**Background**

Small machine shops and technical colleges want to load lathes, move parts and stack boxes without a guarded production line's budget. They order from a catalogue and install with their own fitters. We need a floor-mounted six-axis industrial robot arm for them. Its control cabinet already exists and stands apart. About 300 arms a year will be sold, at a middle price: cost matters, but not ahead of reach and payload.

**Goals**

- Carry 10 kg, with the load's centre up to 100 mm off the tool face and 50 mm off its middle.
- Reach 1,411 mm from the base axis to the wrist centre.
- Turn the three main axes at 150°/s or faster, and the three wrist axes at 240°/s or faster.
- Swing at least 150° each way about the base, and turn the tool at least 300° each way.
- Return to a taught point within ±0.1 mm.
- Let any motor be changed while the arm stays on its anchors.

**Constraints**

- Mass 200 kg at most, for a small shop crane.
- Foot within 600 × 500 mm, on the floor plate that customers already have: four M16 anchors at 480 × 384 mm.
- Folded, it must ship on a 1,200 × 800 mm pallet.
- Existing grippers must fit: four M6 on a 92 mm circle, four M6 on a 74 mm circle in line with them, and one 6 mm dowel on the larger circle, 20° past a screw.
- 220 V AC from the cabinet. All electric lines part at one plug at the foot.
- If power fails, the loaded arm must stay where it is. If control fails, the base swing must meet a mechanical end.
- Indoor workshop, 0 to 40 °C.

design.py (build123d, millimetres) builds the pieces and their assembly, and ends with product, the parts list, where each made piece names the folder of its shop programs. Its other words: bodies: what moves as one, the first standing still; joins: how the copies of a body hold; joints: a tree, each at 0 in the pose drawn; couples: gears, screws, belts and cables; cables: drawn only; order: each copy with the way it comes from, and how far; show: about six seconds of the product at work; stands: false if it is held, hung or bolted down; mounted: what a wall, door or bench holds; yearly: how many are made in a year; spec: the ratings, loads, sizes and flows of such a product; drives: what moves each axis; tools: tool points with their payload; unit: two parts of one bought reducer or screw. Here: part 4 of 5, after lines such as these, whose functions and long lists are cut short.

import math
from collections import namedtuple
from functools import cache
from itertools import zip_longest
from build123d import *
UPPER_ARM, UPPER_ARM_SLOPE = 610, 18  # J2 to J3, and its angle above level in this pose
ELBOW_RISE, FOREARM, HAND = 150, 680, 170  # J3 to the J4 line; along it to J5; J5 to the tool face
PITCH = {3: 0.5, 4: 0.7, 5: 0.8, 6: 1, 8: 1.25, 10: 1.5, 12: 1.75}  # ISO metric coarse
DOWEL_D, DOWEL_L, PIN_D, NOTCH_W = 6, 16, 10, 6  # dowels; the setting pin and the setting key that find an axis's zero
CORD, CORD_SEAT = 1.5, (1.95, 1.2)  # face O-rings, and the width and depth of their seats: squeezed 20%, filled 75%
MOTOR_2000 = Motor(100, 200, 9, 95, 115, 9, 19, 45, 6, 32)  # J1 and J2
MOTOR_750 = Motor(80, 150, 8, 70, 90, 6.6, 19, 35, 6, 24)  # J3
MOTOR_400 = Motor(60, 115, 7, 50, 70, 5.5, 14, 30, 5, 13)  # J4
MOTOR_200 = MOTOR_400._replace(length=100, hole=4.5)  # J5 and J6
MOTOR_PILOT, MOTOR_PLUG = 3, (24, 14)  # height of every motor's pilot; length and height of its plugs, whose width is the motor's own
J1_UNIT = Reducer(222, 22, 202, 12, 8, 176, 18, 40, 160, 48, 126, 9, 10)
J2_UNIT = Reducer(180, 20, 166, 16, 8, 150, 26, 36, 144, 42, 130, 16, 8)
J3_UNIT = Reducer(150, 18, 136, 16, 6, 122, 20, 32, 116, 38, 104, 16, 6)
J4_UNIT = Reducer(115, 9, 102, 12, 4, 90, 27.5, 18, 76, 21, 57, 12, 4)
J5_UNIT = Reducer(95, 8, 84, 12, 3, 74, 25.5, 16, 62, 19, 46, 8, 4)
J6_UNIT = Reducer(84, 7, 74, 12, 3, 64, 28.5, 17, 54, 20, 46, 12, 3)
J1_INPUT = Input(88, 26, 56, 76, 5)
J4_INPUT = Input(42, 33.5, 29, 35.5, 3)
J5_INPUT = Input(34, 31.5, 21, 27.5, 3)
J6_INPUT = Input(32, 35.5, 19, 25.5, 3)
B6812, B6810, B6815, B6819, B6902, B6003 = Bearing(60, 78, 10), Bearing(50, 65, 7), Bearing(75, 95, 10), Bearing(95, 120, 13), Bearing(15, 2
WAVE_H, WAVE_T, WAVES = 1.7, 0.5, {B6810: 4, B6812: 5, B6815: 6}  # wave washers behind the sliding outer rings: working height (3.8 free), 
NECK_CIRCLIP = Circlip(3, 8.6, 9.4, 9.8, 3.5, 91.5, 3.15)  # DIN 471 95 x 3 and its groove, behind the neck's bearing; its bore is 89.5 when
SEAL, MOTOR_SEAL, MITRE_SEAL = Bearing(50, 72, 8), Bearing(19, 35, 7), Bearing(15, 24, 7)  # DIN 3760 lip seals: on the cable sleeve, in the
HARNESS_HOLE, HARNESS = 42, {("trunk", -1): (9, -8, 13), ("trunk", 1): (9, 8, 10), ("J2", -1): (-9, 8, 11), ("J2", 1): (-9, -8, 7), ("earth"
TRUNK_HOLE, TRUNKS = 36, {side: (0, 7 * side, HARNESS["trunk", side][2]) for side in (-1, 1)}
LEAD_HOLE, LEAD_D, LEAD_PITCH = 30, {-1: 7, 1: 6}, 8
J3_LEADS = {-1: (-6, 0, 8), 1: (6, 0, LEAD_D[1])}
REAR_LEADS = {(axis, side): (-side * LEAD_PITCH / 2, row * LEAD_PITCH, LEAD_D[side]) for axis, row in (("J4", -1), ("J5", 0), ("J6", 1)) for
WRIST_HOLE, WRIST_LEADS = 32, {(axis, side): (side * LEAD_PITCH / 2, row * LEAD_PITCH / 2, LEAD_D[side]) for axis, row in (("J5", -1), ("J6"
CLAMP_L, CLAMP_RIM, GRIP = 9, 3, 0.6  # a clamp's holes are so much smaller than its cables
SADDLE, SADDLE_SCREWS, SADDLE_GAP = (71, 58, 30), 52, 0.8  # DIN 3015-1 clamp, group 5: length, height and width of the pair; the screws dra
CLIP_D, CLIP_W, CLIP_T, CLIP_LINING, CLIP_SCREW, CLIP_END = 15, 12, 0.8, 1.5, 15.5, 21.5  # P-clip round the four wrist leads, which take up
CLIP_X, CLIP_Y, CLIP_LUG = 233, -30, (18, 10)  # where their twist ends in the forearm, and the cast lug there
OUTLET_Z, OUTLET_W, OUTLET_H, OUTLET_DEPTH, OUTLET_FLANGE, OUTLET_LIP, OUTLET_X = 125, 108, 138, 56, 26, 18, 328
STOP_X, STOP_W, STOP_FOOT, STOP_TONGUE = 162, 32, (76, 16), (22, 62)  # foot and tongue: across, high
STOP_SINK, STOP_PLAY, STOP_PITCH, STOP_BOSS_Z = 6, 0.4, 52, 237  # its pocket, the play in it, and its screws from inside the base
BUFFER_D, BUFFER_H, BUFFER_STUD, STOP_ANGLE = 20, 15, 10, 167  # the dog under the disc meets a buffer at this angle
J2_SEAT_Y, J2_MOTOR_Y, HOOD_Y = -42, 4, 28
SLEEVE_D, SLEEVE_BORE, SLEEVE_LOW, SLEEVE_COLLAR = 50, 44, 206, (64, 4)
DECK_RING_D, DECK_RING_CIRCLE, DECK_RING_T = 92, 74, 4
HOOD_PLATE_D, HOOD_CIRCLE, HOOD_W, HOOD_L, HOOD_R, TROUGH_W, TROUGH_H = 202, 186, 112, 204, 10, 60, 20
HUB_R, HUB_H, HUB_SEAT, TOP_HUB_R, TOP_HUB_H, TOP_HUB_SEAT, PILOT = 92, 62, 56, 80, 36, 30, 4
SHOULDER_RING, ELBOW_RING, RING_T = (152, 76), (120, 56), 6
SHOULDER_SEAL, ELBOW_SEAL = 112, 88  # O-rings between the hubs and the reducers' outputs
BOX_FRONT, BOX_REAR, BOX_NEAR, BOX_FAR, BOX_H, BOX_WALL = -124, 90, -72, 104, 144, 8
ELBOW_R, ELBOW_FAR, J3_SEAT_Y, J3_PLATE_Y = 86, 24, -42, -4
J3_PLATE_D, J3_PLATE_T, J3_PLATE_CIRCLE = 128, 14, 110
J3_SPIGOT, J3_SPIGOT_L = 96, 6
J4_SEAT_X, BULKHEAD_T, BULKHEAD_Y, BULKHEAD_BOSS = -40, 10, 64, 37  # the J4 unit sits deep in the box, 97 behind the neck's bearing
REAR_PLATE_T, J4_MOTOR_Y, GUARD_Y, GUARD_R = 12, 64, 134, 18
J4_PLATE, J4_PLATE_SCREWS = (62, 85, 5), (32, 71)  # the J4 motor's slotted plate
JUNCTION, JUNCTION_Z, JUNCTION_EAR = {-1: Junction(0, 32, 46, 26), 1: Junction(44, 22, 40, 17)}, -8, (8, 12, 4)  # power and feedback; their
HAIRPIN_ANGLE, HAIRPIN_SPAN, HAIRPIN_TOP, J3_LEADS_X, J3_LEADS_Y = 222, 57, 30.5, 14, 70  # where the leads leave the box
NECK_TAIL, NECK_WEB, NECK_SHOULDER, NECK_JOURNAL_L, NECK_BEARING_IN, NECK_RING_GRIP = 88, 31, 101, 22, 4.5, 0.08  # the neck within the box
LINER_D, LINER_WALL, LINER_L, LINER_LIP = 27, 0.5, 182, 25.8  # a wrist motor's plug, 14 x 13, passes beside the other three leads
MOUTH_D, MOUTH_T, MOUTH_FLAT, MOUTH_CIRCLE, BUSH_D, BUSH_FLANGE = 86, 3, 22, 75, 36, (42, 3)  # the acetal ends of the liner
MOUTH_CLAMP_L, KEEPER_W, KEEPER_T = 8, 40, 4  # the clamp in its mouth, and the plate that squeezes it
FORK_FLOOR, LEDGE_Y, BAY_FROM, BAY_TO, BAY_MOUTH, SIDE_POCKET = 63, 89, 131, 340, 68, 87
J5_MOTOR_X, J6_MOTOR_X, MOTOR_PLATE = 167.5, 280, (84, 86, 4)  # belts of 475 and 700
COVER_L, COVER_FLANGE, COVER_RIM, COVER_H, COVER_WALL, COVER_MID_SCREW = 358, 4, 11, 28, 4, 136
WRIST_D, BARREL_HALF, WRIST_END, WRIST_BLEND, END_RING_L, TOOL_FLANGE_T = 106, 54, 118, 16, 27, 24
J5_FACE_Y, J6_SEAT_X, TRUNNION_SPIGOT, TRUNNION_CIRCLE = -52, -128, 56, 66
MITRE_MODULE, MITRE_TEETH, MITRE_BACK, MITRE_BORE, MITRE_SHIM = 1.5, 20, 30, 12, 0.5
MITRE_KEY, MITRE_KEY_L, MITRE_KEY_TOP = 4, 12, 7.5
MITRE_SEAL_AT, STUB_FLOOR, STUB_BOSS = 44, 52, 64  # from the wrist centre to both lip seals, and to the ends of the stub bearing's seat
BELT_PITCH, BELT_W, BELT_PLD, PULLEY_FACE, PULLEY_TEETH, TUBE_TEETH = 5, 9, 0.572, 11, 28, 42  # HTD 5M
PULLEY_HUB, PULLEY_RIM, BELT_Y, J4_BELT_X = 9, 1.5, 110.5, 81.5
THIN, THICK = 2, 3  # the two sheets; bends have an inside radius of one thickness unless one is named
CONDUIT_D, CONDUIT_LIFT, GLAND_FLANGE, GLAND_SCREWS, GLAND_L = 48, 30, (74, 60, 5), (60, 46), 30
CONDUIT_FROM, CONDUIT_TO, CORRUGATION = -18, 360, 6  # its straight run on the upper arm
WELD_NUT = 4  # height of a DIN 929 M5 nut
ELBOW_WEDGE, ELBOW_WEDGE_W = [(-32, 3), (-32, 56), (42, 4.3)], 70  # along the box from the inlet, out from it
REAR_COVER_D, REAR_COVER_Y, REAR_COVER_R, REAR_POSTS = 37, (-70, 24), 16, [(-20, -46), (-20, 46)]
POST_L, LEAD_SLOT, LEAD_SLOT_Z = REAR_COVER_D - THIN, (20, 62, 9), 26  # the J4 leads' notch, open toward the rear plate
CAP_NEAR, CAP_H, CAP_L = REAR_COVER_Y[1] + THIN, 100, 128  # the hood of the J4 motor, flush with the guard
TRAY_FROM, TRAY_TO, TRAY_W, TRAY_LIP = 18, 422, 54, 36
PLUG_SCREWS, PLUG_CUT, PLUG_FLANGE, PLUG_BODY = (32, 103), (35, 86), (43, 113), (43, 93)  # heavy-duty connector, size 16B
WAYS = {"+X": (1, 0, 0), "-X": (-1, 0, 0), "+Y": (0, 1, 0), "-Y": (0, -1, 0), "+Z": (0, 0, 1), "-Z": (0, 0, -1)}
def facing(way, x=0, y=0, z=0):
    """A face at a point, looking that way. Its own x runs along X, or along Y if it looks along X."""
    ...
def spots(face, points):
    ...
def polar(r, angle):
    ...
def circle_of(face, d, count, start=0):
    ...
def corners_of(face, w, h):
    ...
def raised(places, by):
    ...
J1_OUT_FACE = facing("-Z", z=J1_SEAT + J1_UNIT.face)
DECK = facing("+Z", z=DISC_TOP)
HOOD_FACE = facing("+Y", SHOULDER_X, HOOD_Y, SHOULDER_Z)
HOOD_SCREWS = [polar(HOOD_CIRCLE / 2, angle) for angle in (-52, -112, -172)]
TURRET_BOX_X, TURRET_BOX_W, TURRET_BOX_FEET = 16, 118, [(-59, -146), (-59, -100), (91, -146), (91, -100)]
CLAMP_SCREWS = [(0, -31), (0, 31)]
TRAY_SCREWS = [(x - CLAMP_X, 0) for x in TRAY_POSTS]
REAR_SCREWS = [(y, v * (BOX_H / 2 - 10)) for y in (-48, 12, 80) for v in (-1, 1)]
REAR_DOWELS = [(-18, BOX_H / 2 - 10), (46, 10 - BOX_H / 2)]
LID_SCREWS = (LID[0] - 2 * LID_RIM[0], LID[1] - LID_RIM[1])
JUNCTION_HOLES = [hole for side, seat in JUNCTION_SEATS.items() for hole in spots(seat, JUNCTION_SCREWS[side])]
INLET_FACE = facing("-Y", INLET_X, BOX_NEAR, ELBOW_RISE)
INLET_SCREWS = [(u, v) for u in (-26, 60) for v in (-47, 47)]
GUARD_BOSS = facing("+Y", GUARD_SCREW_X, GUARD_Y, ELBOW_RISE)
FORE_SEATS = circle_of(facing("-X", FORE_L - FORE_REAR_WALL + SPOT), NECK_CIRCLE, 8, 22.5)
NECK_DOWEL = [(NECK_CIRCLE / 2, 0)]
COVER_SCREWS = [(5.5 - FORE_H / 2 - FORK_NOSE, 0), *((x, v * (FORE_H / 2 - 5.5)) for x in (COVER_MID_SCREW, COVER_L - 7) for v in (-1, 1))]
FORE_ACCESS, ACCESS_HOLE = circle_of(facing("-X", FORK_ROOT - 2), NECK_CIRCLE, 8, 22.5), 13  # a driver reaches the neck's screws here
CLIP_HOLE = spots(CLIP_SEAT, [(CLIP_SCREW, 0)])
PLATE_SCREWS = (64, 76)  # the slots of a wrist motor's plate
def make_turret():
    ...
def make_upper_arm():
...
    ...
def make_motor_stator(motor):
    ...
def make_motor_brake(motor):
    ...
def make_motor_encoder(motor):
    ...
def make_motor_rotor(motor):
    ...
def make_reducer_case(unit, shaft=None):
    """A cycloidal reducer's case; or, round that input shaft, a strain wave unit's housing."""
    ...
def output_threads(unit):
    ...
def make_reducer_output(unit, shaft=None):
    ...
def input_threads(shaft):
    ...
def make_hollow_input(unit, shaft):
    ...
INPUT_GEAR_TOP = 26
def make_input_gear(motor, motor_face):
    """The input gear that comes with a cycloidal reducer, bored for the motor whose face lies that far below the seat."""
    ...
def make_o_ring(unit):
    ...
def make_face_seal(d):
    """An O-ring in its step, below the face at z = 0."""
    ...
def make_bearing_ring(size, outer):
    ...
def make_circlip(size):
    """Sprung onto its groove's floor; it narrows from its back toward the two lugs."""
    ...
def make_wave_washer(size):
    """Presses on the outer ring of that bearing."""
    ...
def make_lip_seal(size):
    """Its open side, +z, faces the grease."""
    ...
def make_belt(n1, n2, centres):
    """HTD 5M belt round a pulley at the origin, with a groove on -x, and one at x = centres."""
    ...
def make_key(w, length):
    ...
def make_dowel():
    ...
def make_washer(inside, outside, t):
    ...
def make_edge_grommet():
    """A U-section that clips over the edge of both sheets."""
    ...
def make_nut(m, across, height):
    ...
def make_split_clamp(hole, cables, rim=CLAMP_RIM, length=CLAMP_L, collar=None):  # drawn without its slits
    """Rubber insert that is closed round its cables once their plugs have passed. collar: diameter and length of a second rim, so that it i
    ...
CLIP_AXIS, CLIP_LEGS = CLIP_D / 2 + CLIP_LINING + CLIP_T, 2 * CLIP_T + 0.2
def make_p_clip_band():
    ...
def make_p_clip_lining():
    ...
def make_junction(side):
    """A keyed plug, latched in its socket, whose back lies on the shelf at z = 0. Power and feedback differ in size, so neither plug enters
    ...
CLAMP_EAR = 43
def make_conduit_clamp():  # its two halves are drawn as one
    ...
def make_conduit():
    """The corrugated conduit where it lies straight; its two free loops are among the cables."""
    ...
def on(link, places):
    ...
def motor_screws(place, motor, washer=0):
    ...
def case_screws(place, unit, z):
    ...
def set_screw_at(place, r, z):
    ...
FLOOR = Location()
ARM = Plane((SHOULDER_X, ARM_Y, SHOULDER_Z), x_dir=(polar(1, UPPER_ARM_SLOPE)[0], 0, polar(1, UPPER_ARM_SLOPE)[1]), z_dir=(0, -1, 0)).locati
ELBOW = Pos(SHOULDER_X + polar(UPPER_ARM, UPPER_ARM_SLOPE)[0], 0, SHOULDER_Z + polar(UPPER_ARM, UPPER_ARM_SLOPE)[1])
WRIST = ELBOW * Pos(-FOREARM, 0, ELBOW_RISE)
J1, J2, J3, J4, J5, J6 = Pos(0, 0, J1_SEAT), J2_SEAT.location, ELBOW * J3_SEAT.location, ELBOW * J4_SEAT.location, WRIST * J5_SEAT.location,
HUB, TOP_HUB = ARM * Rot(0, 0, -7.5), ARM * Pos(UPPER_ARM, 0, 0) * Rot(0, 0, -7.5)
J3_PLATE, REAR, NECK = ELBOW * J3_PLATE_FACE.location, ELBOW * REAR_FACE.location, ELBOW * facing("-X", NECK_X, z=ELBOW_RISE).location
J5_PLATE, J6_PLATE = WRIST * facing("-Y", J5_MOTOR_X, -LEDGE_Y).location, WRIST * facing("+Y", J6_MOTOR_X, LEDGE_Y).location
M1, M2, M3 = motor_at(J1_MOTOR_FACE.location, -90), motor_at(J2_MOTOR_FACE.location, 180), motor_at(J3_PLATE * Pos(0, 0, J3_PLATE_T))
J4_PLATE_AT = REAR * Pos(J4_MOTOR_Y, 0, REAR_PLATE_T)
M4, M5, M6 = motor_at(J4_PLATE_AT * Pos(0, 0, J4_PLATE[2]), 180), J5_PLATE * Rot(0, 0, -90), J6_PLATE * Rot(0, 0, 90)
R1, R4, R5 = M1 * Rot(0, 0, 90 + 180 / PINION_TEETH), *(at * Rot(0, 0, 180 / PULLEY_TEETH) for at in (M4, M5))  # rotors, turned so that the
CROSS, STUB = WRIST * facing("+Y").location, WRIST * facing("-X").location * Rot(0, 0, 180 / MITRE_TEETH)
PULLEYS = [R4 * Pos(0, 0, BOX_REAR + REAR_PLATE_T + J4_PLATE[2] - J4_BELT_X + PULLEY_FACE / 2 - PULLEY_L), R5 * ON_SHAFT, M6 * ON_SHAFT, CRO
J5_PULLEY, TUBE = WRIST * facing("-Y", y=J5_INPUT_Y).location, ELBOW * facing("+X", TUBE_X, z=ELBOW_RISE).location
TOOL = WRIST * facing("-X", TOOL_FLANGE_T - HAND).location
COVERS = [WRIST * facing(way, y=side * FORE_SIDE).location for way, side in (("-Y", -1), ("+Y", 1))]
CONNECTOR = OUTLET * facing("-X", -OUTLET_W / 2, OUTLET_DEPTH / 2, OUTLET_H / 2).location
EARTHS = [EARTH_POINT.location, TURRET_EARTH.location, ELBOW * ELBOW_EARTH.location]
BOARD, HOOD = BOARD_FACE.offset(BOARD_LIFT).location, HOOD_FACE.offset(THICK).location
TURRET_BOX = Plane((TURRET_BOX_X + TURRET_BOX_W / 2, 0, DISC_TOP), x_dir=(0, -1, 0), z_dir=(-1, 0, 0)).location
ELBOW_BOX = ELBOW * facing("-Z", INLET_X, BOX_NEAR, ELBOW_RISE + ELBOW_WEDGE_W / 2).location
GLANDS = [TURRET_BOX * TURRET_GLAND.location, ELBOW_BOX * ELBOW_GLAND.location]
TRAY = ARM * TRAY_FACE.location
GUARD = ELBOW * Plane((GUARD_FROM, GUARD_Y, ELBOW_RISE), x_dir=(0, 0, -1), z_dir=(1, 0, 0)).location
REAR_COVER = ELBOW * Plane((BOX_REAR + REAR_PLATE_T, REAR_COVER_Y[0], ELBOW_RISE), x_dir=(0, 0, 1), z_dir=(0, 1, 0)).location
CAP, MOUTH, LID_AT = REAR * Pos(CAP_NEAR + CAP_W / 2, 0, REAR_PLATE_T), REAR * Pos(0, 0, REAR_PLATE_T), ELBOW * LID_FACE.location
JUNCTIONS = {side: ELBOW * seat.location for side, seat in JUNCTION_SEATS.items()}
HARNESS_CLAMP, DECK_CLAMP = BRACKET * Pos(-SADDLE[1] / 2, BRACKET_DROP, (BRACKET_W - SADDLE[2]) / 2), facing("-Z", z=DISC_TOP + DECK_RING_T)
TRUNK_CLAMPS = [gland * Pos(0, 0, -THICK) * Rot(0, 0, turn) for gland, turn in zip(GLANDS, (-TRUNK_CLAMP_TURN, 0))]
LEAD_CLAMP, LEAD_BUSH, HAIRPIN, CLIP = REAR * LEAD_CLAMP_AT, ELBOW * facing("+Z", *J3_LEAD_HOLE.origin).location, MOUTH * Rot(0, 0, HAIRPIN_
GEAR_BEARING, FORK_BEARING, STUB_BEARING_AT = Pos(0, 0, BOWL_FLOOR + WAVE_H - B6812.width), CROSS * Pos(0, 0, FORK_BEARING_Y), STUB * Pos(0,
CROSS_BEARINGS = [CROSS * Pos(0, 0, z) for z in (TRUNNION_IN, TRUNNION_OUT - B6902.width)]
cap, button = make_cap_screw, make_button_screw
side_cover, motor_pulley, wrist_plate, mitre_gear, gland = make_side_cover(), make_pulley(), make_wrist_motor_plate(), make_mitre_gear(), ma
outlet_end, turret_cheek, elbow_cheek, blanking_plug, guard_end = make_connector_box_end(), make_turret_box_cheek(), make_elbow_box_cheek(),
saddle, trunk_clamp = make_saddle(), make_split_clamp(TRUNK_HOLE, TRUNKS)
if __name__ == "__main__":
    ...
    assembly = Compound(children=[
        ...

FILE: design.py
        *[at * cap(4, 10) for at in on(CONNECTOR, corners_of(facing("+Z", z=4), *PLUG_SCREWS))],  # Connector screw
        *[at * make_nut(4, *NUTS[4]) for at in on(CONNECTOR, corners_of(facing("-Z", z=-THIN), *PLUG_SCREWS))],  # Connector nut

        FLOOR * make_turret(),  # Turret-1
        Pos(J1_OUT_FACE.origin) * make_cable_sleeve(),  # Cable sleeve-1
        DECK.location * make_deck_ring(),  # Deck ring-1
        *[at * button(5, 16) for at in on(FLOOR, circle_of(DECK.offset(DECK_RING_T), DECK_RING_CIRCLE, 6))],  # Deck ring screw
        DECK_CLAMP * make_split_clamp(HARNESS_HOLE, HARNESS, length=DECK_RING_T, collar=(SLEEVE_BORE, CLAMP_L)),  # Deck clamp-1
        J2 * make_reducer_case(J2_UNIT),  # J2 reducer case-1
        HUB * Pos(0, 0, PILOT - J2_UNIT.face) * make_reducer_output(J2_UNIT),  # J2 reducer output-1
        M2 * Pos(0, 0, J2_MOTOR_Y - J2_SEAT_Y) * make_input_gear(MOTOR_2000, J2_MOTOR_Y - J2_SEAT_Y),  # J2 reducer input-1
        J2 * Pos(0, 0, INPUT_GEAR_TOP) * cap(6, 40),  # J2 input screw-1
        J2 * make_o_ring(J2_UNIT),  # J2 O-ring-1
        *[at * cap(8, 35) for at in case_screws(J2, J2_UNIT, J2_UNIT.thick)],  # J2 case screw
        HOOD_FACE.location * make_hood_plate(),  # Hood plate-1
        HOOD * Rot(0, 0, 180) * make_hood_top(),  # Hood top-1
        HOOD * make_hood_bottom(),  # Hood bottom-1
        HOOD * Pos(0, HOOD_W / 2, 0) * make_hood_trough(),  # Hood trough-1
        HOOD * Pos(0, 0, HOOD_L) * make_hood_cap(),  # Hood cap-1
        *[at * button(5, 10) for at in on(HOOD, spots(Plane.XY, HOOD_SCREWS))],  # Hood screw
        DECK.location * make_turret_box_foot(),  # Turret box foot-1
        TURRET_BOX * make_turret_box(),  # Turret box-1
        *[TURRET_BOX * Pos(0, 0, z) * turret_cheek for z in (-THICK, TURRET_BOX_W)],  # Turret box cheek
        *[at * make_washer(*TOOTHED[6]) for at in on(FLOOR, spots(DECK.offset(THICK), TURRET_BOX_FEET))],  # Turret box washer
        *[at * cap(6, 12) for at in on(FLOOR, spots(DECK.offset(THICK + TOOTHED[6][2]), TURRET_BOX_FEET))],  # Turret box screw
        *[at * gland for at in GLANDS],  # Conduit gland
        *[at * trunk_clamp for at in TRUNK_CLAMPS],  # Trunk clamp
        *[at * make_nut(5, 10, WELD_NUT) for place in GLANDS for at in on(place, corners_of(facing("-Z", z=-THICK), *GLAND_SCREWS))],  # Weld nut
        *[at * cap(5, 12) for place in GLANDS for at in on(place, corners_of(facing("+Z", z=GLAND_FLANGE[2]), *GLAND_SCREWS))],  # Gland screw

        ARM * make_upper_arm(),  # Upper arm-1
        HUB * Pos(0, 0, HUB_SEAT) * make_shoulder_ring(),  # Shoulder ring-1
        *[at * cap(8, 70) for at in on(HUB, circle_of(facing("+Z", z=HUB_SEAT + RING_T), J2_UNIT.out_circle, J2_UNIT.out_count))],  # Shoulder ring screw
        TOP_HUB * Pos(0, 0, TOP_HUB_SEAT) * make_elbow_ring(),  # Elbow ring-1
        *[at * cap(6, 45) for at in on(TOP_HUB, circle_of(facing("+Z", z=TOP_HUB_SEAT + RING_T), J3_UNIT.out_circle, J3_UNIT.out_count))],  # Elbow ring screw
        ARM * facing("-Z", z=PILOT).location * make_face_seal(SHOULDER_SEAL),  # Shoulder hub O-ring-1
        ARM * facing("-Z", UPPER_ARM).location * make_face_seal(ELBOW_SEAL),  # Elbow hub O-ring-1
        TRAY * facing("+X", TRAY_FROM).location * make_conduit_tray(),  # Conduit tray-1
        *[at * button(5, 10) for at in on(TRAY, spots(facing("+Z", z=THICK), TRAY_SCREWS))],  # Tray screw
        TRAY * facing("+X", CONDUIT_FROM, z=CONDUIT_LIFT).location * make_conduit(),  # Conduit-1
        TRAY * make_conduit_clamp(),  # Conduit clamp-1
        *[at * cap(5, 50) for at in on(TRAY, spots(facing("+Z", z=CLAMP_EAR), CLAMP_SCREWS))],  # Clamp screw

        ELBOW * make_elbow_housing(),  # Elbow housing-1
        J3 * make_reducer_case(J3_UNIT),  # J3 reducer case-1
        TOP_HUB * Pos(0, 0, -J3_UNIT.face) * make_reducer_output(J3_UNIT),  # J3 reducer output-1
        M3 * Pos(0, 0, J3_PLATE_Y + J3_PLATE_T - J3_SEAT_Y) * make_input_gear(MOTOR_750, J3_PLATE_Y + J3_PLATE_T - J3_SEAT_Y),  # J3 reducer input-1
        J3 * Pos(0, 0, INPUT_GEAR_TOP) * cap(6, 55),  # J3 input screw-1
        J3 * make_o_ring(J3_UNIT),  # J3 O-ring-1
        *[at * cap(6, 30) for at in case_screws(J3, J3_UNIT, J3_UNIT.thick)],  # J3 case screw
        J3_PLATE * make_j3_motor_plate(),  # J3 motor plate-1
        *[at * cap(6, 16) for at in on(J3_PLATE, circle_of(facing("+Z", z=J3_PLATE_T - 6.5), J3_PLATE_CIRCLE, 4))],  # J3 plate screw
        M3 * make_motor_stator(MOTOR_750),  # J3 motor stator-1
        M3 * make_motor_brake(MOTOR_750),  # J3 motor brake-1
        M3 * make_motor_encoder(MOTOR_750),  # J3 motor encoder-1
        M3 * Pos(0, 0, MOTOR_PILOT - MOTOR_SEAL.width) * make_lip_seal(MOTOR_SEAL),  # J3 motor seal-1
        M3 * make_motor_rotor(MOTOR_750),  # J3 motor rotor-1
        *[at * cap(6, 16) for at in motor_screws(M3, MOTOR_750)],  # J3 motor screw
        J3_PLATE * make_face_seal(J3_SPIGOT),  # J3 plate O-ring-1
        J3_PLATE * Pos(0, 0, J3_PLATE_T) * make_face_seal(MOTOR_750.pilot),  # J3 motor O-ring-1

        LEAD_BUSH * make_split_clamp(LEAD_HOLE, J3_LEADS),  # Lead bush-1
        J4 * make_reducer_case(J4_UNIT, J4_INPUT),  # J4 reducer case-1
        J4 * make_reducer_output(J4_UNIT, J4_INPUT),  # J4 reducer output-1
        J4 * make_hollow_input(J4_UNIT, J4_INPUT),  # J4 reducer input-1
        *[at * cap(4, 20) for at in case_screws(J4, J4_UNIT, J4_UNIT.thick)],  # J4 case screw
        NECK * Pos(0, 0, NECK_BEARING_Z) * make_bearing_ring(B6819, True),  # Neck bearing outer ring-1
        TUBE * make_drive_tube(),  # Drive tube-1
        *[at * cap(3, 12) for at in on(TUBE, circle_of(facing("+Z", z=TUBE_WEB), J4_INPUT.circle, 6))],  # Drive tube screw
        ELBOW * facing("+X", J4_SEAT_X + J4_UNIT.low + 1, z=ELBOW_RISE).location * make_tube_guard(),  # Tube guard-1
        REAR * make_rear_plate(),  # Rear plate-1
        *[at * make_dowel() for at in on(REAR, spots(Plane.XY.offset(-DOWEL_L / 2), REAR_DOWELS)) + on(NECK, spots(Plane.XY.offset(NECK_L - DOWEL_L / 2), NECK_DOWEL))],  # Dowel
        LEAD_CLAMP * make_split_clamp(LEAD_HOLE, REAR_LEADS, 0, REAR_PLATE_T - 1),  # Lead clamp-1
        REAR * Pos(0, 0, B6810.width) * make_wave_washer(B6810),  # Tube wave washer-1
        REAR * make_bearing_ring(B6810, True),  # Tube bearing outer ring-1
        REAR * make_bearing_ring(B6810, False),  # Tube bearing inner ring-1
        *[at * cap(5, 16) for at in on(REAR, spots(facing("+Z", z=REAR_PLATE_T - 5.5), REAR_SCREWS))],  # Rear plate screw
        J4_PLATE_AT * make_j4_motor_plate(),  # J4 motor plate-1
        *[at * cap(4, 16) for at in on(J4_PLATE_AT, corners_of(facing("+Z", z=J4_PLATE[2]), *J4_PLATE_SCREWS))],  # J4 plate screw
        M4 * make_motor_stator(MOTOR_400),  # J4 motor stator-1
        M4 * make_motor_brake(MOTOR_400),  # J4 motor brake-1
        M4 * make_motor_encoder(MOTOR_400),  # J4 motor encoder-1
        R4 * make_motor_rotor(MOTOR_400),  # J4 motor rotor-1
        *[at * make_washer(*WASHERS[4]) for at in motor_screws(M4, MOTOR_400)],  # J4 motor washer
        *[at * cap(4, 12) for at in motor_screws(M4, MOTOR_400, WASHERS[4][2])],  # J4 motor screw
        *[at * motor_pulley for at in PULLEYS],  # Pulley
        *[set_screw_at(at, key_top(MOTOR_400) + 5, PULLEY_HUB / 2) * make_set_screw(4, 5) for at in PULLEYS],  # Pulley set screw
        REAR * Pos(0, 0, J4_BELT_X - BOX_REAR) * make_belt(TUBE_TEETH, PULLEY_TEETH, J4_MOTOR_Y),  # J4 belt-1
        LID_AT * make_belt_lid(),  # Belt lid-1
        *[at * button(4, 8) for at in on(LID_AT, corners_of(facing("+Z", z=THIN), *LID_SCREWS))],  # Belt lid screw
        JUNCTIONS[-1] * make_junction(-1),  # Power junction-1
        JUNCTIONS[1] * make_junction(1),  # Feedback junction-1
        *[at * cap(4, 10) for at in on(ELBOW, raised(JUNCTION_HOLES, JUNCTION_EAR[2]))],  # Junction screw
        MOUTH * make_liner_mouth(),  # Liner mouth-1
        HAIRPIN * Pos(0, 0, MOUTH_T - MOUTH_CLAMP_L) * make_split_clamp(WRIST_HOLE, WRIST_LEADS, 0, MOUTH_CLAMP_L + GRIP),  # Liner clamp-1
        MOUTH * Pos(0, 0, MOUTH_T) * make_liner_keeper(),  # Liner keeper-1
        *[at * cap(4, 12) for at in on(MOUTH, spots(facing("+Z", z=MOUTH_T + KEEPER_T), MOUTH_SCREWS))],  # Liner mouth screw
        ELBOW * facing("-X", LINER_END, z=ELBOW_RISE).location * make_liner(),  # Liner-1
        *[at * make_spacer(5, POST_L, 10) for at in on(REAR, spots(facing("+Z", z=REAR_PLATE_T), REAR_POSTS))],  # Rear cover post
        REAR_COVER * make_rear_cover(),  # Rear cover-1
        REAR_COVER * Pos(0, 0, -THIN) * make_rear_cover_side(),  # Rear cover side-1
        REAR_COVER * Pos(0, 0, REAR_COVER_Y[1] - REAR_COVER_Y[0]) * make_rear_cover_wall(),  # Rear cover wall-1
        REAR_COVER * Pos(LEAD_SLOT_Z, 0, REAR_COVER_Y[1] - REAR_COVER_Y[0]) * make_edge_grommet(),  # Edge grommet-1
        CAP * make_motor_cap_top(),  # Motor cap top-1
        CAP * Rot(0, 0, 180) * make_motor_cap_bottom(),  # Motor cap bottom-1
        CAP * Pos(0, 0, CAP_L) * make_motor_cap_end(),  # Motor cap end-1
        *[at * button(5, 10) for at in on(REAR, spots(facing("+Z", z=REAR_PLATE_T + REAR_COVER_D), REAR_POSTS))],  # Rear cover screw
        GUARD * make_elbow_guard(),  # Elbow guard-1
        *[MOUTH * place * guard_end for place in (Pos(), Pos(0, 0, THIN) * Rot(180, 0, 0))],  # Guard end
        ELBOW * GUARD_BOSS.offset(THIN).location * button(5, 10),  # Guard screw-1
        ELBOW * INLET_FACE.location * make_elbow_box_foot(),  # Elbow box foot-1
        ELBOW_BOX * make_elbow_box(),  # Elbow box-1
        *[ELBOW_BOX * Pos(0, 0, z) * elbow_cheek for z in (-THICK, ELBOW_WEDGE_W)],  # Elbow box cheek
        *[at * make_washer(*TOOTHED[5]) for at in on(ELBOW, spots(INLET_FACE.offset(THICK), INLET_SCREWS))],  # Elbow box washer
        *[at * cap(5, 12) for at in on(ELBOW, spots(INLET_FACE.offset(THICK + TOOTHED[5][2]), INLET_SCREWS))],  # Elbow box screw

        NECK * make_neck(),  # Neck-1
        NECK * Pos(0, 0, NECK_RING_Z) * make_neck_ring(),  # Neck ring-1
        NECK * Pos(0, 0, NECK_BEARING_Z) * make_bearing_ring(B6819, False),  # Neck bearing inner ring-1
        NECK * Pos(0, 0, NECK_BEARING_Z - NECK_CIRCLIP.thick) * make_circlip(NECK_CIRCLIP),  # Neck circlip-1
        NECK * Pos(0, 0, 2) * make_liner_bush(),  # Liner bush-1
        *[at * cap(4, 35) for at in on(NECK, circle_of(facing("+Z", z=NECK_WEB), J4_UNIT.out_circle, J4_UNIT.out_count, 15))],  # Neck screw
        WRIST * make_forearm(),  # Forearm-1
        CLIP * make_p_clip_band(),  # P-clip band-1
        CLIP * make_p_clip_lining(),  # P-clip lining-1
        WRIST * CLIP_HOLE[0].offset(CLIP_LEGS).location * make_washer(*WASHERS[5]),  # P-clip washer-1
        WRIST * CLIP_HOLE[0].offset(CLIP_LEGS + WASHERS[5][2]).location * cap(5, 12),  # P-clip screw-1
        *[at * make_washer(*WASHERS[6]) for at in on(WRIST, FORE_SEATS)],  # Forearm washer
        *[at * cap(6, 25) for at in on(WRIST, raised(FORE_SEATS, WASHERS[6][2]))],  # Forearm screw
        *[at * blanking_plug for at in on(WRIST, raised(FORE_ACCESS, -2))],  # Blanking plug
        J5 * make_reducer_case(J5_UNIT, J5_INPUT),  # J5 reducer case-1
        J5 * make_reducer_output(J5_UNIT, J5_INPUT),  # J5 reducer output-1
        J5 * make_hollow_input(J5_UNIT, J5_INPUT),  # J5 reducer input-1
        *[at * cap(3, 16) for at in case_screws(J5 * Rot(180, 0, 0), J5_UNIT, 0)],  # J5 case screw
        J5_PULLEY * make_reducer_pulley(),  # Reducer pulley-1
        *[at * cap(3, 25) for at in on(J5_PULLEY, circle_of(facing("+Z", z=J5_PULLEY_T), J5_INPUT.circle, 6))],  # Reducer pulley screw
        *[at * wrist_plate for at in (J5_PLATE, J6_PLATE)],  # Wrist motor plate
        *[at * cap(4, 10) for place in (J5_PLATE, J6_PLATE) for at in on(place, corners_of(facing("+Z", z=MOTOR_PLATE[2]), *PLATE_SCREWS))],  # Wrist plate screw
        *[at * make_motor_stator(MOTOR_200) for at in (M5, M6)],  # Wrist motor stator
        *[at * make_motor_brake(MOTOR_200) for at in (M5, M6)],  # Wrist motor brake
        *[at * make_motor_encoder(MOTOR_200) for at in (M5, M6)],  # Wrist motor encoder
        *[at * make_motor_rotor(MOTOR_200) for at in (R5, M6)],  # Wrist motor rotor
        *[at * cap(4, 12) for at in motor_screws(M5, MOTOR_200) + motor_screws(M6, MOTOR_200)],  # Wrist motor screw
        WRIST * facing("-Y", y=-BELT_Y).location * make_belt(PULLEY_TEETH, PULLEY_TEETH, J5_MOTOR_X),  # J5 belt-1
        WRIST * facing("+Y", y=BELT_Y).location * make_belt(PULLEY_TEETH, PULLEY_TEETH, J6_MOTOR_X),  # J6 belt-1
        *[at * side_cover for at in COVERS],  # Side cover
        *[at * button(4, 10) for place in COVERS for at in on(place, spots(facing("+Z", z=COVER_FLANGE), COVER_SCREWS))],  # Side cover screw

        WRIST * make_wrist_body(),  # Wrist body-1
        *[at * cap(4, 16) for at in on(J5, raised(output_threads(J5_UNIT), 10))],  # J5 output screw
        CROSS * make_trunnion(),  # Trunnion-1
        CROSS * Pos(0, 0, BARREL_HALF) * make_face_seal(TRUNNION_SPIGOT),  # Trunnion O-ring-1
        *[at * facing("-Z", z=MITRE_SEAL_AT + MITRE_SEAL.width).location * make_lip_seal(MITRE_SEAL) for at in (CROSS, STUB)],  # Mitre seal
        *[at * cap(4, 35) for at in on(CROSS, circle_of(facing("+Z", z=TRUNNION_COLLAR), TRUNNION_CIRCLE, 6))],  # Trunnion screw
        FORK_BEARING * make_bearing_ring(B6815, True),  # Fork bearing outer ring-1
        FORK_BEARING * make_bearing_ring(B6815, False),  # Fork bearing inner ring-1
        CROSS * Pos(0, 0, FORK_FLOOR) * make_wave_washer(B6815),  # Fork wave washer-1
        CROSS * make_cross_shaft(),  # Cross shaft-1
        *[at * make_bearing_ring(B6902, True) for at in CROSS_BEARINGS],  # Cross bearing outer ring
        *[at * make_bearing_ring(B6902, False) for at in CROSS_BEARINGS],  # Cross bearing inner ring
        CROSS * Pos(0, 0, TRUNNION_OUT) * make_washer(B6902.bore, 21, 1),  # Shim-1
        CROSS * CROSS_KEY_SEAT.location * make_key(MOTOR_400.key, CROSS_KEY),  # Key-1
        *[at * mitre_gear for at in (CROSS, STUB)],  # Mitre gear
        *[at * MITRE_KEY_SEAT.location * make_key(MITRE_KEY, MITRE_KEY_L) for at in (CROSS, STUB)],  # Mitre key
        *[at * Pos(0, 0, MITRE_BACK) * make_washer(MITRE_BORE, 18, MITRE_SHIM) for at in (CROSS, STUB)],  # Mitre shim
        *[set_screw_at(at, MITRE_KEY_TOP + 4, MITRE_SCREW) * make_set_screw(4, 4) for at in (CROSS, STUB)],  # Mitre set screw
        STUB * make_stub_shaft(),  # Stub shaft-1
        *[at * cap(3, 12) for at in on(STUB, circle_of(facing("-Z", z=STUB_FLANGE - 6), J6_INPUT.circle, 6))],  # Stub shaft screw
        STUB_BEARING_AT * make_bearing_ring(B6003, True),  # Stub bearing outer ring-1
        STUB_BEARING_AT * make_bearing_ring(B6003, False),  # Stub bearing inner ring-1
        WRIST * facing("-X", -WRIST_END).location * make_end_ring(),  # End ring-1
        J6 * make_reducer_case(J6_UNIT, J6_INPUT),  # J6 reducer case-1
        J6 * make_reducer_output(J6_UNIT, J6_INPUT),  # J6 reducer output-1
        J6 * Rot(0, 0, 180 / MITRE_TEETH) * make_hollow_input(J6_UNIT, J6_INPUT),  # J6 reducer input-1
        *[at * cap(3, 25) for at in case_screws(J6, J6_UNIT, J6_UNIT.thick)],  # J6 case screw
        TOOL * make_tool_flange(),  # Tool flange-1
        *[at * cap(3, 25) for at in on(TOOL, spots(facing("+Z", z=TOOL_FLANGE_T - TOOL_SINK), TOOL_SCREWS))],  # Tool flange screw
    ])


# ================================================================ the product
RED, GREY, BLACK = "#d9492f paint", "#2c3135 paint", "#141518 paint"
IRON, ALLOY, BAR, STEEL, SHEET, GEAR_STEEL = "cast iron", "aluminium A356", "aluminium 6061-T6", "steel C45", "steel DC01", "case-hardening steel 16MnCr5"  # the upper arm and elbow are heat-treated to T6, which the locks of J2 and J3 need
MADE = {
    "Base": (IRON, GREY), "Turret": ("ductile iron", RED), "Upper arm": (ALLOY, RED), "Elbow housing": (ALLOY, RED), "Forearm": (ALLOY, RED), "Wrist body": (ALLOY, RED),
    "Side cover": (ALLOY, BLACK), "Rear plate": (BAR, BLACK), "Neck": (BAR, RED), "End ring": (BAR, RED), "Tool flange": (BAR, RED),
    **dict.fromkeys(("Deck ring", "Sleeve mouth", "Liner mouth", "Liner bush"), ("acetal (POM)", "black plastic")),
    "Centre gear": ("alloy steel 42CrMo4", "bright steel"), "Pinion": (GEAR_STEEL, "grey steel"), "Liner": ("stainless steel 304", "stainless steel"),
    **dict.fromkeys(("Wrist motor plate", "J4 motor plate", "Belt lid", "Harness bracket", "Liner keeper"), ("mild steel S235", "zinc steel")), "Battery board": ("FR4", "green plastic"),
    **dict.fromkeys(("Shoulder ring", "Elbow ring", "Neck ring", "Stop block", "Cable sleeve", "Trunnion", "Cross shaft", "Stub shaft"), (STEEL, "blackened steel")),
    **dict.fromkeys(("J3 motor plate", "Drive tube", "Tube guard", "Pulley", "Reducer pulley"), (BAR, "aluminium")),
    **dict.fromkeys(("Access plate", "Connector box", "Connector box end", "Connector box lip", "Hood plate", "Hood top", "Hood bottom", "Hood trough", "Hood cap", "Turret box", "Turret box foot", "Turret box cheek",
                     "Elbow box", "Elbow box foot", "Elbow box cheek", "Elbow guard", "Guard end", "Rear cover", "Rear cover side", "Rear cover wall", "Motor cap top", "Motor cap bottom", "Motor cap end", "Conduit tray"), (SHEET, BLACK)),
}
SCREWS = {  # standard and size, copies; cap screws are of class 12.9, and all are set with thread locker
    "Stop block screw": ("ISO4762 M12x55", 2), "J1 case screw": ("ISO4762 M8x50", 10), "J1 output screw": ("ISO4762 M10x65", 9), "Centre gear screw": ("ISO4762 M5x20", 6),
    "Main motor screw": ("ISO4762 M8x20", 8), "Pinion set screw": ("ISO4026 M6x6", 1), "Board screw": ("ISO4762 M4x8", 4),
    "Access plate screw": ("ISO7380 M5x10", 10), "Connector box screw": ("ISO7380 M5x10", 6), "Connector screw": ("ISO4762 M4x10", 4),
    "Deck ring screw": ("ISO7380 M5x16", 6), "J2 case screw": ("ISO4762 M8x35", 16), "Hood screw": ("ISO7380 M5x10", 3), "Turret box screw": ("ISO4762 M6x12", 4),
    "Gland screw": ("ISO4762 M5x12", 8), "Shoulder ring screw": ("ISO4762 M8x70", 16), "Elbow ring screw": ("ISO4762 M6x45", 16), "Tray screw": ("ISO7380 M5x10", 2),
    "Clamp screw": ("ISO4762 M5x50", 2), "J3 case screw": ("ISO4762 M6x30", 16), "J3 plate screw": ("ISO4762 M6x16", 4), "J3 motor screw": ("ISO4762 M6x16", 4),
    "J4 case screw": ("ISO4762 M4x20", 12), "Drive tube screw": ("ISO4762 M3x12", 6), "Rear plate screw": ("ISO4762 M5x16", 6), "J4 motor screw": ("ISO4762 M4x12", 4),
    "J4 plate screw": ("ISO4762 M4x16", 4), "Belt lid screw": ("ISO7380 M4x8", 4), "Junction screw": ("ISO4762 M4x10", 4), "Liner mouth screw": ("ISO4762 M4x12", 2),
    "Pulley set screw": ("ISO4026 M4x5", 4), "Rear cover screw": ("ISO7380 M5x10", 2), "Guard screw": ("ISO7380 M5x10", 1), "Elbow box screw": ("ISO4762 M5x12", 4),
    "Neck screw": ("ISO4762 M4x35", 12), "Forearm screw": ("ISO4762 M6x25", 8), "J5 case screw": ("ISO4762 M3x16", 12), "Reducer pulley screw": ("ISO4762 M3x25", 6),
    "Wrist plate screw": ("ISO4762 M4x10", 8), "Wrist motor screw": ("ISO4762 M4x12", 8), "Side cover screw": ("ISO7380 M4x10", 10), "J5 output screw": ("ISO4762 M4x16", 8),
    "Trunnion screw": ("ISO4762 M4x35", 6), "Mitre set screw": ("ISO4026 M4x4", 2), "Stub shaft screw": ("ISO4762 M3x12", 6), "J6 case screw": ("ISO4762 M3x25", 12),
    "Tool flange screw": ("ISO4762 M3x25", 8), "J2 input screw": ("ISO4762 M6x40", 1), "J3 input screw": ("ISO4762 M6x55", 1), "Bracket screw": ("ISO4762 M5x12", 2),
    "Earth screw": ("ISO4762 M5x10", 3), "Earth terminal screw": ("ISO7380 M5x8", 2), "Connector nut": ("ISO4032 M4", 4), "J4 motor washer": ("ISO7089 M4", 4),
    "Sleeve mouth screw": ("ISO4762 M4x20", 3), "Saddle screw": ("ISO4762 M6x70", 2), "Saddle washer": ("ISO7089 M6", 2), "Saddle nut": ("ISO4032 M6", 2),
    "P-clip screw": ("ISO4762 M5x12", 1), "P-clip washer": ("ISO7089 M5", 1), "Forearm washer": ("ISO7089 M6", 8), "Dowel": (f"ISO2338 {DOWEL_D}x{DOWEL_L}", 3),
    "Grease plug": ("ISO4026 M8x10", 8),
}
COPIES = {**{name: count for name, (_, count) in SCREWS.items()}, "Board spacer": 4, "Blanking plug": 8, "Turret box washer": 4, "Elbow box washer": 4,
          **dict.fromkeys(("Rear cover post", "Stop buffer", "Mitre seal", "Guard end", "Connector box end", "Turret box cheek", "Elbow box cheek"), 2)}


def every(*names):
    """The copies of these pieces; a name with a number, or a (name, first, last), picks some."""
    copies = []
    for name in names:
        if isinstance(name, tuple):
            copies += [f"{name[0]}-{k}" for k in range(name[1], name[2] + 1)]
        else:
            copies += [name] if name[-2] == "-" else [f"{name}-{k + 1}" for k in range(COPIES.get(name, 1))]
    return copies


def triple(vector):
    return [round(v, 4) for v in vector]


def point(place, x=0, y=0, z=0):
    return triple((place * Pos(x, y, z)).position)


def way(place, x=0, y=0, z=1):
    return triple(((place * Pos(x, y, z)).position - place.position).normalized())


def threads(places, m, depth, male=False):
    return [{"male": male, "d": m, "pitch": PITCH[m], "from": triple(p.origin), "to": triple(p.offset(-depth).origin)} for p in places]


def bought(name, material, finish, grams=None, **more):
    return {"bought": name, "material": material, "finish": finish, **({"grams": grams} if grams else {}), **more}


def motor_pieces(name, sold_as, grams, size):
    sealed = size.shaft == MOTOR_SEAL.bore
    sold_as = f"AC servo motor {sold_as}, 220 V, 3000 rpm and 5000 at most, with {'shaft oil seal, ' * sealed}24 V spring brake and 17-bit absolute encoder that reports overheating"
    parts = (("stator", 0.55, "#9a9da0 paint"), ("brake", 0.17, "#55595e paint"), ("encoder", 0.06, "#2f3439 plastic"), ("rotor", 0.22, "bright steel"))
    pieces = {f"{name} {part}": bought(sold_as, "steel", finish, round(grams * share)) for part, share, finish in parts}
    if sealed:
        pieces[f"{name} seal"] = bought(sold_as, "rubber FKM", "black rubber", 8)
        pieces[f"{name} rotor"]["threads"] = threads([facing("+Z", z=size.reach)], 6, 16)
    return pieces


def reducer_pieces(joint, sold_as, grams, unit, shaft=None):
    case = {"threads": threads(circle_of(facing("+Z", z=unit.thick), unit.circle, unit.count, 15), unit.screw, unit.thick)} if unit is J1_UNIT else {}
    output = {} if unit is J1_UNIT else {"threads": threads(output_threads(unit), unit.out_screw, 2.5 * unit.out_screw)}
    given = {"threads": threads(input_threads(shaft), shaft.screw, 9)} if shaft else {}
    parts = zip(("case", "output", "input"), grams, ("grey steel", "bright steel", "bright steel"), (case, output, given))
    return {f"{joint} reducer {part}": bought(sold_as, "alloy steel", finish, mass, **more) for part, mass, finish, more in parts}


def bearing_pieces(name, number, size):
    return {f"{name} bearing {ring} ring": bought(f"ball bearing {number}-2RS, {size.bore} x {size.outer} x {size.width}", "bearing steel", "ground steel") for ring in ("outer", "inner")}


def spacer_piece(m, length, stud):
    return bought(f"hexagon spacer M{m} x {length}, male and female", "steel", "zinc steel", threads=threads([Plane.XY], m, stud, True) + threads([Plane.XY.offset(length)], m, 2 * m))


def motor(name, k=1):
    return [f"{name} motor {part}-{k}" for part in ("stator", "brake", "encoder", *["seal"] * (name in ("Main", "J3")), "rotor")]


def reducer(joint):
    return [f"{joint} reducer {part}-1" for part in ("case", "output", "input")]


def rings(name, k=1):
    return [f"{name} bearing {ring} ring-{k}" for ring in ("outer", "inner")]


def hinge(name, carrier, moves, place, axis=None, limits=None):
    return {"name": name, "type": "hinge", "on": carrier, "moves": moves, "at": point(place), "axis": axis or way(place), **({"range": limits} if limits else {})}


def put(names, come_from=None, travel=0, **more):
    return {"put": names if isinstance(names, list) else [names] if names[0] == "@" else every(names), **({"from": come_from, "travel": travel} if come_from else {}), **more}


def group(name, *steps):
    return {"group": name, "steps": list(steps)}


def round_the_neck():
    """The stop block's way: up out of its pocket, round under the disc, and down off the front of the base."""
    stations = [(polar(STOP_X, angle)[0], polar(STOP_X + 6, angle)[1]) for angle in range(0, 151, 15)]
    return [[0, 0, STOP_SINK + 1], *(triple((b[0] - a[0], b[1] - a[1], 0)) for a, b in zip(stations, stations[1:])), [0, 0, -40], [-120, 0, 0]]


def earthing(k, come_from, travel):
    return [put(f"Earth {part}-{k}", come_from, travel) for part in ("lug", "lock washer", "screw")]


def cable(d, finish, *through):
    """through: body, the place that the next two are given in, a point and the cable's direction there."""
    return {"d": d, "finish": finish, "through": [[body, point(place, *at), way(place, *heading)] for body, place, at, heading in through]}


X, Y, Z, BACK_X, BACK_Y, BACK_Z = (list(WAYS[w]) for w in ("+X", "+Y", "+Z", "-X", "-Y", "-Z"))
POWER, FEEDBACK, IN_BOX = "black rubber", "#34383c rubber", ELBOW * Pos(0, 0, ELBOW_RISE)


def socket(body, place, motor_size, side, heading):
    """A lead's end at a motor's power socket (side -1) or encoder socket (side 1)."""
    return body, place, (0, (motor_size.side + MOTOR_PLUG[1]) / 2, -(0.7 + 0.2 * side) * motor_size.length), heading


def plug_end(across, up, heading):
    """A lead's end at the back of the base's connector."""
    return "base", FLOOR, (OUTLET_X + OUTLET_DEPTH / 2 + across, 14 - OUTLET_W / 2, OUTLET_Z + up), heading


J1_LOOP = [Plane((124, 96, 146), x_dir=(0, -1, 0), z_dir=(1, 0, 1)).location, Plane((26, 82, 74), x_dir=(1, -1, 0), z_dir=(1, 1, 0)).location, facing("-Z", z=165).location]


def up_to_deck(x, y):
    """From the connector to the base's clamp, in a free loop past the J1 motor, and up the sleeve to the turret's clamp."""
    return [plug_end(-x, 14 - 1.5 * y, Y), ("base", FLOOR, (318, 18 - x, OUTLET_Z + 24 - 1.5 * y), (-1, 0.7, 0.5)), *backward(clamped("base", HARNESS_CLAMP, x, y, SADDLE[2] + CLAMP_RIM)),
            *((body, place, (x, y, 0), BACK_Z) for body, place in zip(("base", "base", "turret"), J1_LOOP)), *backward(clamped("turret", DECK_CLAMP, x, y, DECK_RING_T + CLAMP_L))]


def shoulder_loop(u=0):
    """From the turret's gland to the clamp on the upper arm; it bellies out to 420 mm, since J2's swing takes up 370."""
    return [("turret", TRUNK_CLAMPS[0], (0, u, THICK + 10), Z), ("turret", FLOOR, (-45 - u, -268, 456), (-0.6, -0.45, 0.65)),
            ("upper arm", FLOOR, (-45 - u, -262, 566 + u), (0.7, 0.35, 0.6)), ("upper arm", TRAY, (CONDUIT_FROM, u, CONDUIT_LIFT), X)]


def elbow_loop(u=0):
    """From the end of the tray to the elbow's gland."""
    return [("upper arm", TRAY, (CONDUIT_TO, u, CONDUIT_LIFT), X), ("upper arm", ARM, (718 - u, 11, 112), (0.25, 1, -0.05)), ("elbow", GLANDS[1], (0, u, 10), BACK_Z)]


def clamped(body, place, x, y, length=CLAMP_L, rim=CLAMP_RIM):
    return [(body, place, (x, y, z), Z) for z in (-rim, length)]

def backward(points):
    return [(body, place, at, [-v for v in heading]) for body, place, at, heading in points[::-1]]


def trunk(finish, side):
    """To its plug in the elbow: in one free S through the turret's web, then through the conduit and over the tube guard."""
    (x, y, d), u, (turret_gland, elbow_gland), size = HARNESS["trunk", side], TRUNKS[side][1], TRUNK_CLAMPS, JUNCTION[side]
    bends = {-1: [((20, -36, 406), (0.2, -1, -0.1)), ((23, -67, 389), (0, -0.9, -1)), ((30, -95, 371), (0.2, -1, -0.2))],
             1: [((10, -42, 399), (-0.15, -1, 0)), ((11, -73, 386), (0, -0.9, -0.7)), ((16, -106, 368), (0.2, -1, -0.3))]}[side]
    rise = {-1: [((8, -48, 31), (0.2, 1, 1)), ((14, 10, 53), (-0.3, 1, 0.5))], 1: [((25, -47, 21), (1, 0.7, 0.8)), ((36, 4, 49), (0.1, 1, 0.2))]}[side]
    return cable(d, finish, *up_to_deck(x, y), *(("turret", FLOOR, at, heading) for at, heading in bends), *clamped("turret", turret_gland, 0, u),
                 *shoulder_loop(u), *elbow_loop(u), *backward(clamped("elbow", elbow_gland, 0, u)),
                 *(("elbow", IN_BOX, at, heading) for at, heading in rise), ("elbow", JUNCTIONS[side], (0, -size.length / 2, size.high / 2), Y))


def hairpin(axis, side):
    """At rest under the rear cover, from the lead clamp to the clamp in the liner's mouth; the power leads lie outside the feedback leads."""
    u, v, _ = WRIST_LEADS[axis, side]
    top = HAIRPIN_TOP - (side + 1) / 2 * LEAD_D[-1]
    r = top - MOUTH_T
    return [*(("elbow", HAIRPIN, (x, v, top), BACK_X) for x in (HAIRPIN_SPAN - u - r, u + r)), *(("elbow", HAIRPIN, (u, v, z), BACK_Z) for z in (MOUTH_T, MOUTH_T - MOUTH_CLAMP_L))]


def twist(axis, side):
    """Straight through the liner, then past the J6 motor to the P-clip, which packs the four leads together."""
    u, v, _ = WRIST_LEADS[axis, side]
    clip = WRIST * facing("+X", CLIP_X, CLIP_Y).location * Rot(0, 0, HAIRPIN_ANGLE)
    return [("forearm", HAIRPIN, (u, v, -LINER_L - 12), BACK_Z), *(("forearm", clip, (0.75 * u, 0.75 * v, z), BACK_Z) for z in (CLIP_W / 2, -CLIP_W / 2))]


def elbow_leads(finish, side):
    """From a junction's socket to the four motors; those for J4 and the wrist pass under the tube guard."""
    size, (x, _, d) = JUNCTION[side], J3_LEADS[side]

    def start(u, v):
        return "elbow", JUNCTIONS[side], (u, size.length / 2, size.high / 2 + v), Y

    def to_rear(axis):
        across, *under = {-1: {"J4": ((-9, -4), (2, 38, -54), (0.7, -1, 0.2)), "J5": ((-1, 4), (22, 25, -54), (0.8, -1, 0.4)), "J6": ((8, -5), (46, 4, -56), (0.6, -1, 0.2))},
                          1: {"J4": ((-5, -4), (55, 19, -51), (0.2, -1, 0.2)), "J5": ((5, 4), (53, 23, -58), (0.4, -1, 0.1)), "J6": ((5, -4), (68, -1, -46), (-0.2, -1, 0.3))}}[side][axis]
        return [start(*across), ("elbow", IN_BOX, *under), *clamped("elbow", LEAD_CLAMP, *REAR_LEADS[axis, side][:2], REAR_PLATE_T, 0)]

    def to_forearm(axis):
        return LEAD_D[side], finish, *to_rear(axis), *hairpin(axis, side), *twist(axis, side)

    if side < 0:  # each runs on into its socket
        ends = ([socket("elbow", M3, MOTOR_750, side, (0, -1, -0.5))],
                [("elbow", MOUTH, (-25, 0, 24), (1, 0.7, -0.3)), ("elbow", MOUTH, (CAP_NEAR, LEAD_SLOT_Z + 2, 16), (1, 0.5, 0.4)), socket("elbow", M4, MOTOR_400, side, (-1, 0.1, -1))],
                [socket("forearm", M5, MOTOR_200, side, (0.8, -1, 0.6))],
                [("forearm", WRIST, (205, 5, 22), (0.4, 1, 0.4)), socket("forearm", M6, MOTOR_200, side, (0.3, -1, 0.1))])
    else:  # each passes the power socket, or the other motor
        ends = ([("elbow", ELBOW, (20, 100, 50), Y), socket("elbow", M3, MOTOR_750, side, (0.8, 0, -1))],
                [("elbow", MOUTH, (-21, -4, 27), (1, 0.9, 0.3)), ("elbow", MOUTH, (CAP_NEAR, LEAD_SLOT_Z + 1, 24), (1, 0.1, 0.3)), ("elbow", MOUTH, (50, 36, 75), (0.5, -0.1, 1)),
                 socket("elbow", M4, MOTOR_400, side, (-0.6, 0.4, -1))],
                [("forearm", WRIST, (206, -21, -4), (-0.5, 1, 0.1)), socket("forearm", M5, MOTOR_200, side, (-0.3, 0.1, -1))],
                [("forearm", WRIST, (211, 3, -27), (0.6, 1, 0.2)), socket("forearm", M6, MOTOR_200, side, (-0.6, -0.2, -1))])
    return [cable(d, finish, start(-7 * side, 4), *backward(clamped("elbow", LEAD_BUSH, x, 0)), *ends[0]), cable(LEAD_D[side], finish, *to_rear("J4"), *ends[1]),
            cable(*to_forearm("J5"), *ends[2]), cable(*to_forearm("J6"), *ends[3])]


def base_leads(finish, side):
    """To the J1 motor, and through the hood's trough to the J2 motor, where the feedback cable passes the power socket."""
    x, y, d = HARNESS["J2", side]
    rise = {-1: [((-41, 7, 409), (-1, 0.8, 0.3)), ((-94, 31, 436), (-0.9, 1, 0.5))], 1: [((-48, 18, 421), (-0.8, -0.6, 1)), ((-90, 48, 444), (0, 1, -0.1))]}[side]
    trough = [("turret", FLOOR, at, heading) for at, heading in rise] + [("turret", HOOD, (19, 65, 108), Z)] * (side > 0)
    return [cable(d, finish, plug_end(9 * side, -18, Y), ("base", FLOOR, (300, 6 + 8 * side, OUTLET_Z - 18), BACK_X), socket("base", M1, MOTOR_2000, side, BACK_Y)),
            cable(d, finish, *up_to_deck(x, y), *trough, socket("turret", M2, MOTOR_2000, side, (-0.3 - 0.3 * side, -0.2, -1)))]


def earth_leads():
    """From the connector to the base and to the turret, and from the power junction to the elbow."""
    base, turret, elbow = ((body, lug, (16, 0, 2.5), BACK_X) for body, lug in zip(("base", "turret", "elbow"), EARTHS))
    x, y, d = HARNESS["earth", 0]
    routes = ([plug_end(0, 30, Y), ("base", FLOOR, (300, -22, OUTLET_Z + 43), BACK_X), ("base", EARTHS[0], (110, 8, 8), BACK_X), base],
              [*up_to_deck(x, y), ("turret", EARTHS[1], (70, 0, 12), BACK_X), turret],
              [("elbow", JUNCTIONS[-1], (-JUNCTION[-1].w / 2, 4, 20), BACK_X), ("elbow", EARTHS[2], (36, 0, 24), BACK_Z), elbow])
    return [cable(d, "#9bb52a rubber", *route) for route in routes]


WELDS = [("Connector box-1", "Connector box end-1"), ("Connector box-1", "Connector box end-2"), ("Connector box-1", "Connector box lip-1"), ("Hood top-1", "Hood bottom-1"), ("Hood bottom-1", "Hood trough-1"), ("Hood top-1", "Hood cap-1"),
         ("Hood top-1", "Hood plate-1"), ("Rear cover-1", "Rear cover side-1"), ("Motor cap top-1", "Motor cap bottom-1"), ("Motor cap top-1", "Motor cap end-1"), ("Rear cover-1", "Rear cover wall-1"),
         ("Rear cover wall-1", "Motor cap top-1"), ("Guard end-1", "Motor cap top-1"), ("Guard end-2", "Motor cap bottom-1"), ("Guard end-1", "Elbow guard-1"), ("Guard end-2", "Elbow guard-1"),
         *((f"Weld nut-{k}", "Turret box-1" if k <= 4 else "Elbow box-1") for k in range(1, 9)),
         *((f"{box} {other}-1", f"{box} box cheek-{k}") for box in ("Turret", "Elbow") for other in ("box", "box foot") for k in (1, 2))]
SEATED = [("Lip seal-1", "Base-1"), ("Gear bearing inner ring-1", "Centre gear-1"), ("Tube bearing inner ring-1", "Drive tube-1"), ("Fork bearing inner ring-1", "Trunnion-1"),
          ("Cross bearing outer ring-1", "Trunnion-1"), ("Cross bearing outer ring-2", "Trunnion-1"), ("Stub bearing inner ring-1", "Stub shaft-1"),
          ("Neck bearing inner ring-1", "Neck-1"), ("Neck ring-1", "Neck-1"), ("Mitre seal-1", "Trunnion-1"), ("Mitre seal-2", "Wrist body-1"),
          ("Lead bush-1", "Elbow housing-1"), ("Deck clamp-1", "Cable sleeve-1"), ("Lead clamp-1", "Rear plate-1"), ("Liner clamp-1", "Liner mouth-1"),
          ("Trunk clamp-1", "Conduit gland-1"), ("Trunk clamp-2", "Conduit gland-2"),
          ("Dowel-1", "Elbow housing-1"), ("Dowel-2", "Elbow housing-1"), ("Dowel-3", "Neck-1"), ("Liner-1", "Liner mouth-1"), ("Liner bush-1", "Neck-1"),
          *((plug, "Forearm-1") for plug in every("Blanking plug"))]
BONDED = [("Tube guard-1", "Elbow housing-1"), ("Cable sleeve-1", "Turret-1")]  # retaining compound; the guard's other end sits in the rear plate, and the sleeve's collar is trapped
CLAMPED = [("Conduit-1", "Conduit clamp-1"), ("Edge grommet-1", "Rear cover wall-1"), ("Harness clamp-1", "Harness saddle-1")]
SNAPPED = [("Neck circlip-1", "Neck-1")]
J1_RATIO, J2_RATIO, J3_RATIO, J4_RATIO, J5_RATIO, J6_RATIO = 32.54, 121, 126, 50, 100, 50
P_CLIP = f"P-clip {CLIP_D} mm, band {CLIP_W} wide, rubber-lined steel, M5"

product = {
    "name": "Six-axis industrial robot arm, 10 kg, 1411 mm",
    "yearly": 300,
    "pieces": {
        **{name: {"folder": name.lower().replace(" ", "_"), "material": material, "finish": finish} for name, (material, finish) in MADE.items()},
        **{name: {"bought": size, "finish": "zinc steel"} for name, (size, _) in SCREWS.items()},
        **motor_pieces("Main motor", "2 kW, 6.4 N m, 100 frame", 6700, MOTOR_2000), **motor_pieces("J3 motor", "750 W, 2.4 N m, 80 frame", 3100, MOTOR_750),
        **motor_pieces("J4 motor", "400 W, 1.27 N m, 60 frame", 1500, MOTOR_400), **motor_pieces("Wrist motor", "200 W, 0.64 N m, 60 frame", 1200, MOTOR_200),
        **reducer_pieces("J1", "hollow cycloidal reducer, 222 flange, 32.54 to 1, 490 N m", (6000, 7600, 1000), J1_UNIT, J1_INPUT),
        **reducer_pieces("J2", "cycloidal reducer with input gear, 180 flange, 121 to 1, 600 N m", (1650, 6900, 300), J2_UNIT),
        **reducer_pieces("J3", "cycloidal reducer with input gear, 150 flange, 126 to 1, 245 N m", (1150, 3150, 350), J3_UNIT),
        **reducer_pieces("J4", "strain wave reducer, hollow unit size 25, 50 to 1, 39 N m", (1430, 420, 200), J4_UNIT, J4_INPUT),
        **reducer_pieces("J5", "strain wave reducer, hollow unit size 20, 100 to 1, 40 N m", (940, 280, 120), J5_UNIT, J5_INPUT),
        **reducer_pieces("J6", "strain wave reducer, hollow unit size 17, 50 to 1, 16 N m", (690, 210, 110), J6_UNIT, J6_INPUT),
        **bearing_pieces("Gear", 6812, B6812), **bearing_pieces("Tube", 6810, B6810), **bearing_pieces("Neck", 6819, B6819),
        **bearing_pieces("Fork", 6815, B6815), **bearing_pieces("Cross", 6902, B6902), **bearing_pieces("Stub", 6003, B6003),
        **{f"{joint} O-ring": bought(f"O-ring {unit.body - 4} x 2, NBR", "rubber NBR", "black rubber") for joint, unit in (("J1", J1_UNIT), ("J2", J2_UNIT), ("J3", J3_UNIT))},
        **{f"{name} O-ring": bought(f"O-ring {d} x {CORD}, NBR", "rubber NBR", "black rubber")
           for name, d in (("Main motor", MOTOR_2000.pilot), ("J3 motor", MOTOR_750.pilot), ("J3 plate", J3_SPIGOT), ("Shoulder hub", SHOULDER_SEAL), ("Elbow hub", ELBOW_SEAL), ("Trunnion", TRUNNION_SPIGOT))},
        **{f"{joint} belt": bought(f"timing belt HTD 5M, 9 wide, endless, {length} long", "rubber", "black rubber", flexible=True) for joint, length in (("J4", 305), ("J5", 475), ("J6", 700))},
        "Lip seal": bought("rotary shaft seal 50 x 72 x 8, type A, nbr", "rubber NBR", "black rubber", 37),
        "Mitre seal": bought("rotary shaft seal 15 x 24 x 7, type A, fkm", "rubber FKM", "black rubber", 4),
        **{f"{name} wave washer": bought(f"wave spring washer for bearing {number}, {size.outer - 0.4} x {size.outer - 6} x {WAVE_T}, 3.8 high when free, 80 N", "spring steel", "bright steel", flexible=True)
           for name, number, size in (("Gear", 6812, B6812), ("Tube", 6810, B6810), ("Fork", 6815, B6815))},
        "Stop buffer": bought(f"polyurethane stop buffer {BUFFER_D} x {BUFFER_H}, stud M6 x {BUFFER_STUD}", "TPU", "black rubber", 11, threads=threads([Plane.XY], 6, BUFFER_STUD, True)),
        "Mitre gear": bought("spiral mitre gear, module 1.5, 20 teeth, bore 12 with keyway, hardened and lapped as a left and right pair", "steel C45", "blackened steel", threads=threads([facing("+X", 12, z=MITRE_SCREW)], 4, 4.2)),
        "Neck circlip": bought(f"shaft circlip DIN 471 {B6819.bore} x {NECK_CIRCLIP.thick}, groove {NECK_CIRCLIP.groove} x {NECK_CIRCLIP.slot}", "spring steel", "blackened steel"),
        "Key": bought("parallel key DIN6885 A 5 x 5 x 16", "steel C45", "bright steel"),
        "Mitre key": bought("parallel key DIN6885 A 4 x 4 x 12", "steel C45", "bright steel"),
        "Shim": bought("shim ring DIN988 15 x 21 x 1", "steel", "bright steel"),
        "Mitre shim": bought("shim ring DIN988 12 x 18 x 0.5", "steel", "bright steel"),  # picked from 0.3 to 0.7 to set the mesh
        "Earth lug": bought("ring terminal M5 for 2.5 mm2", "copper", "zinc steel"),
        **{name: bought(f"toothed lock washer DIN6798 A{TOOTHED[m][0]}", "spring steel", "zinc steel")  # they bite through the paint; drawn without their teeth
           for name, m in (("Earth lock washer", 5), ("Elbow box washer", 5), ("Turret box washer", 6))},
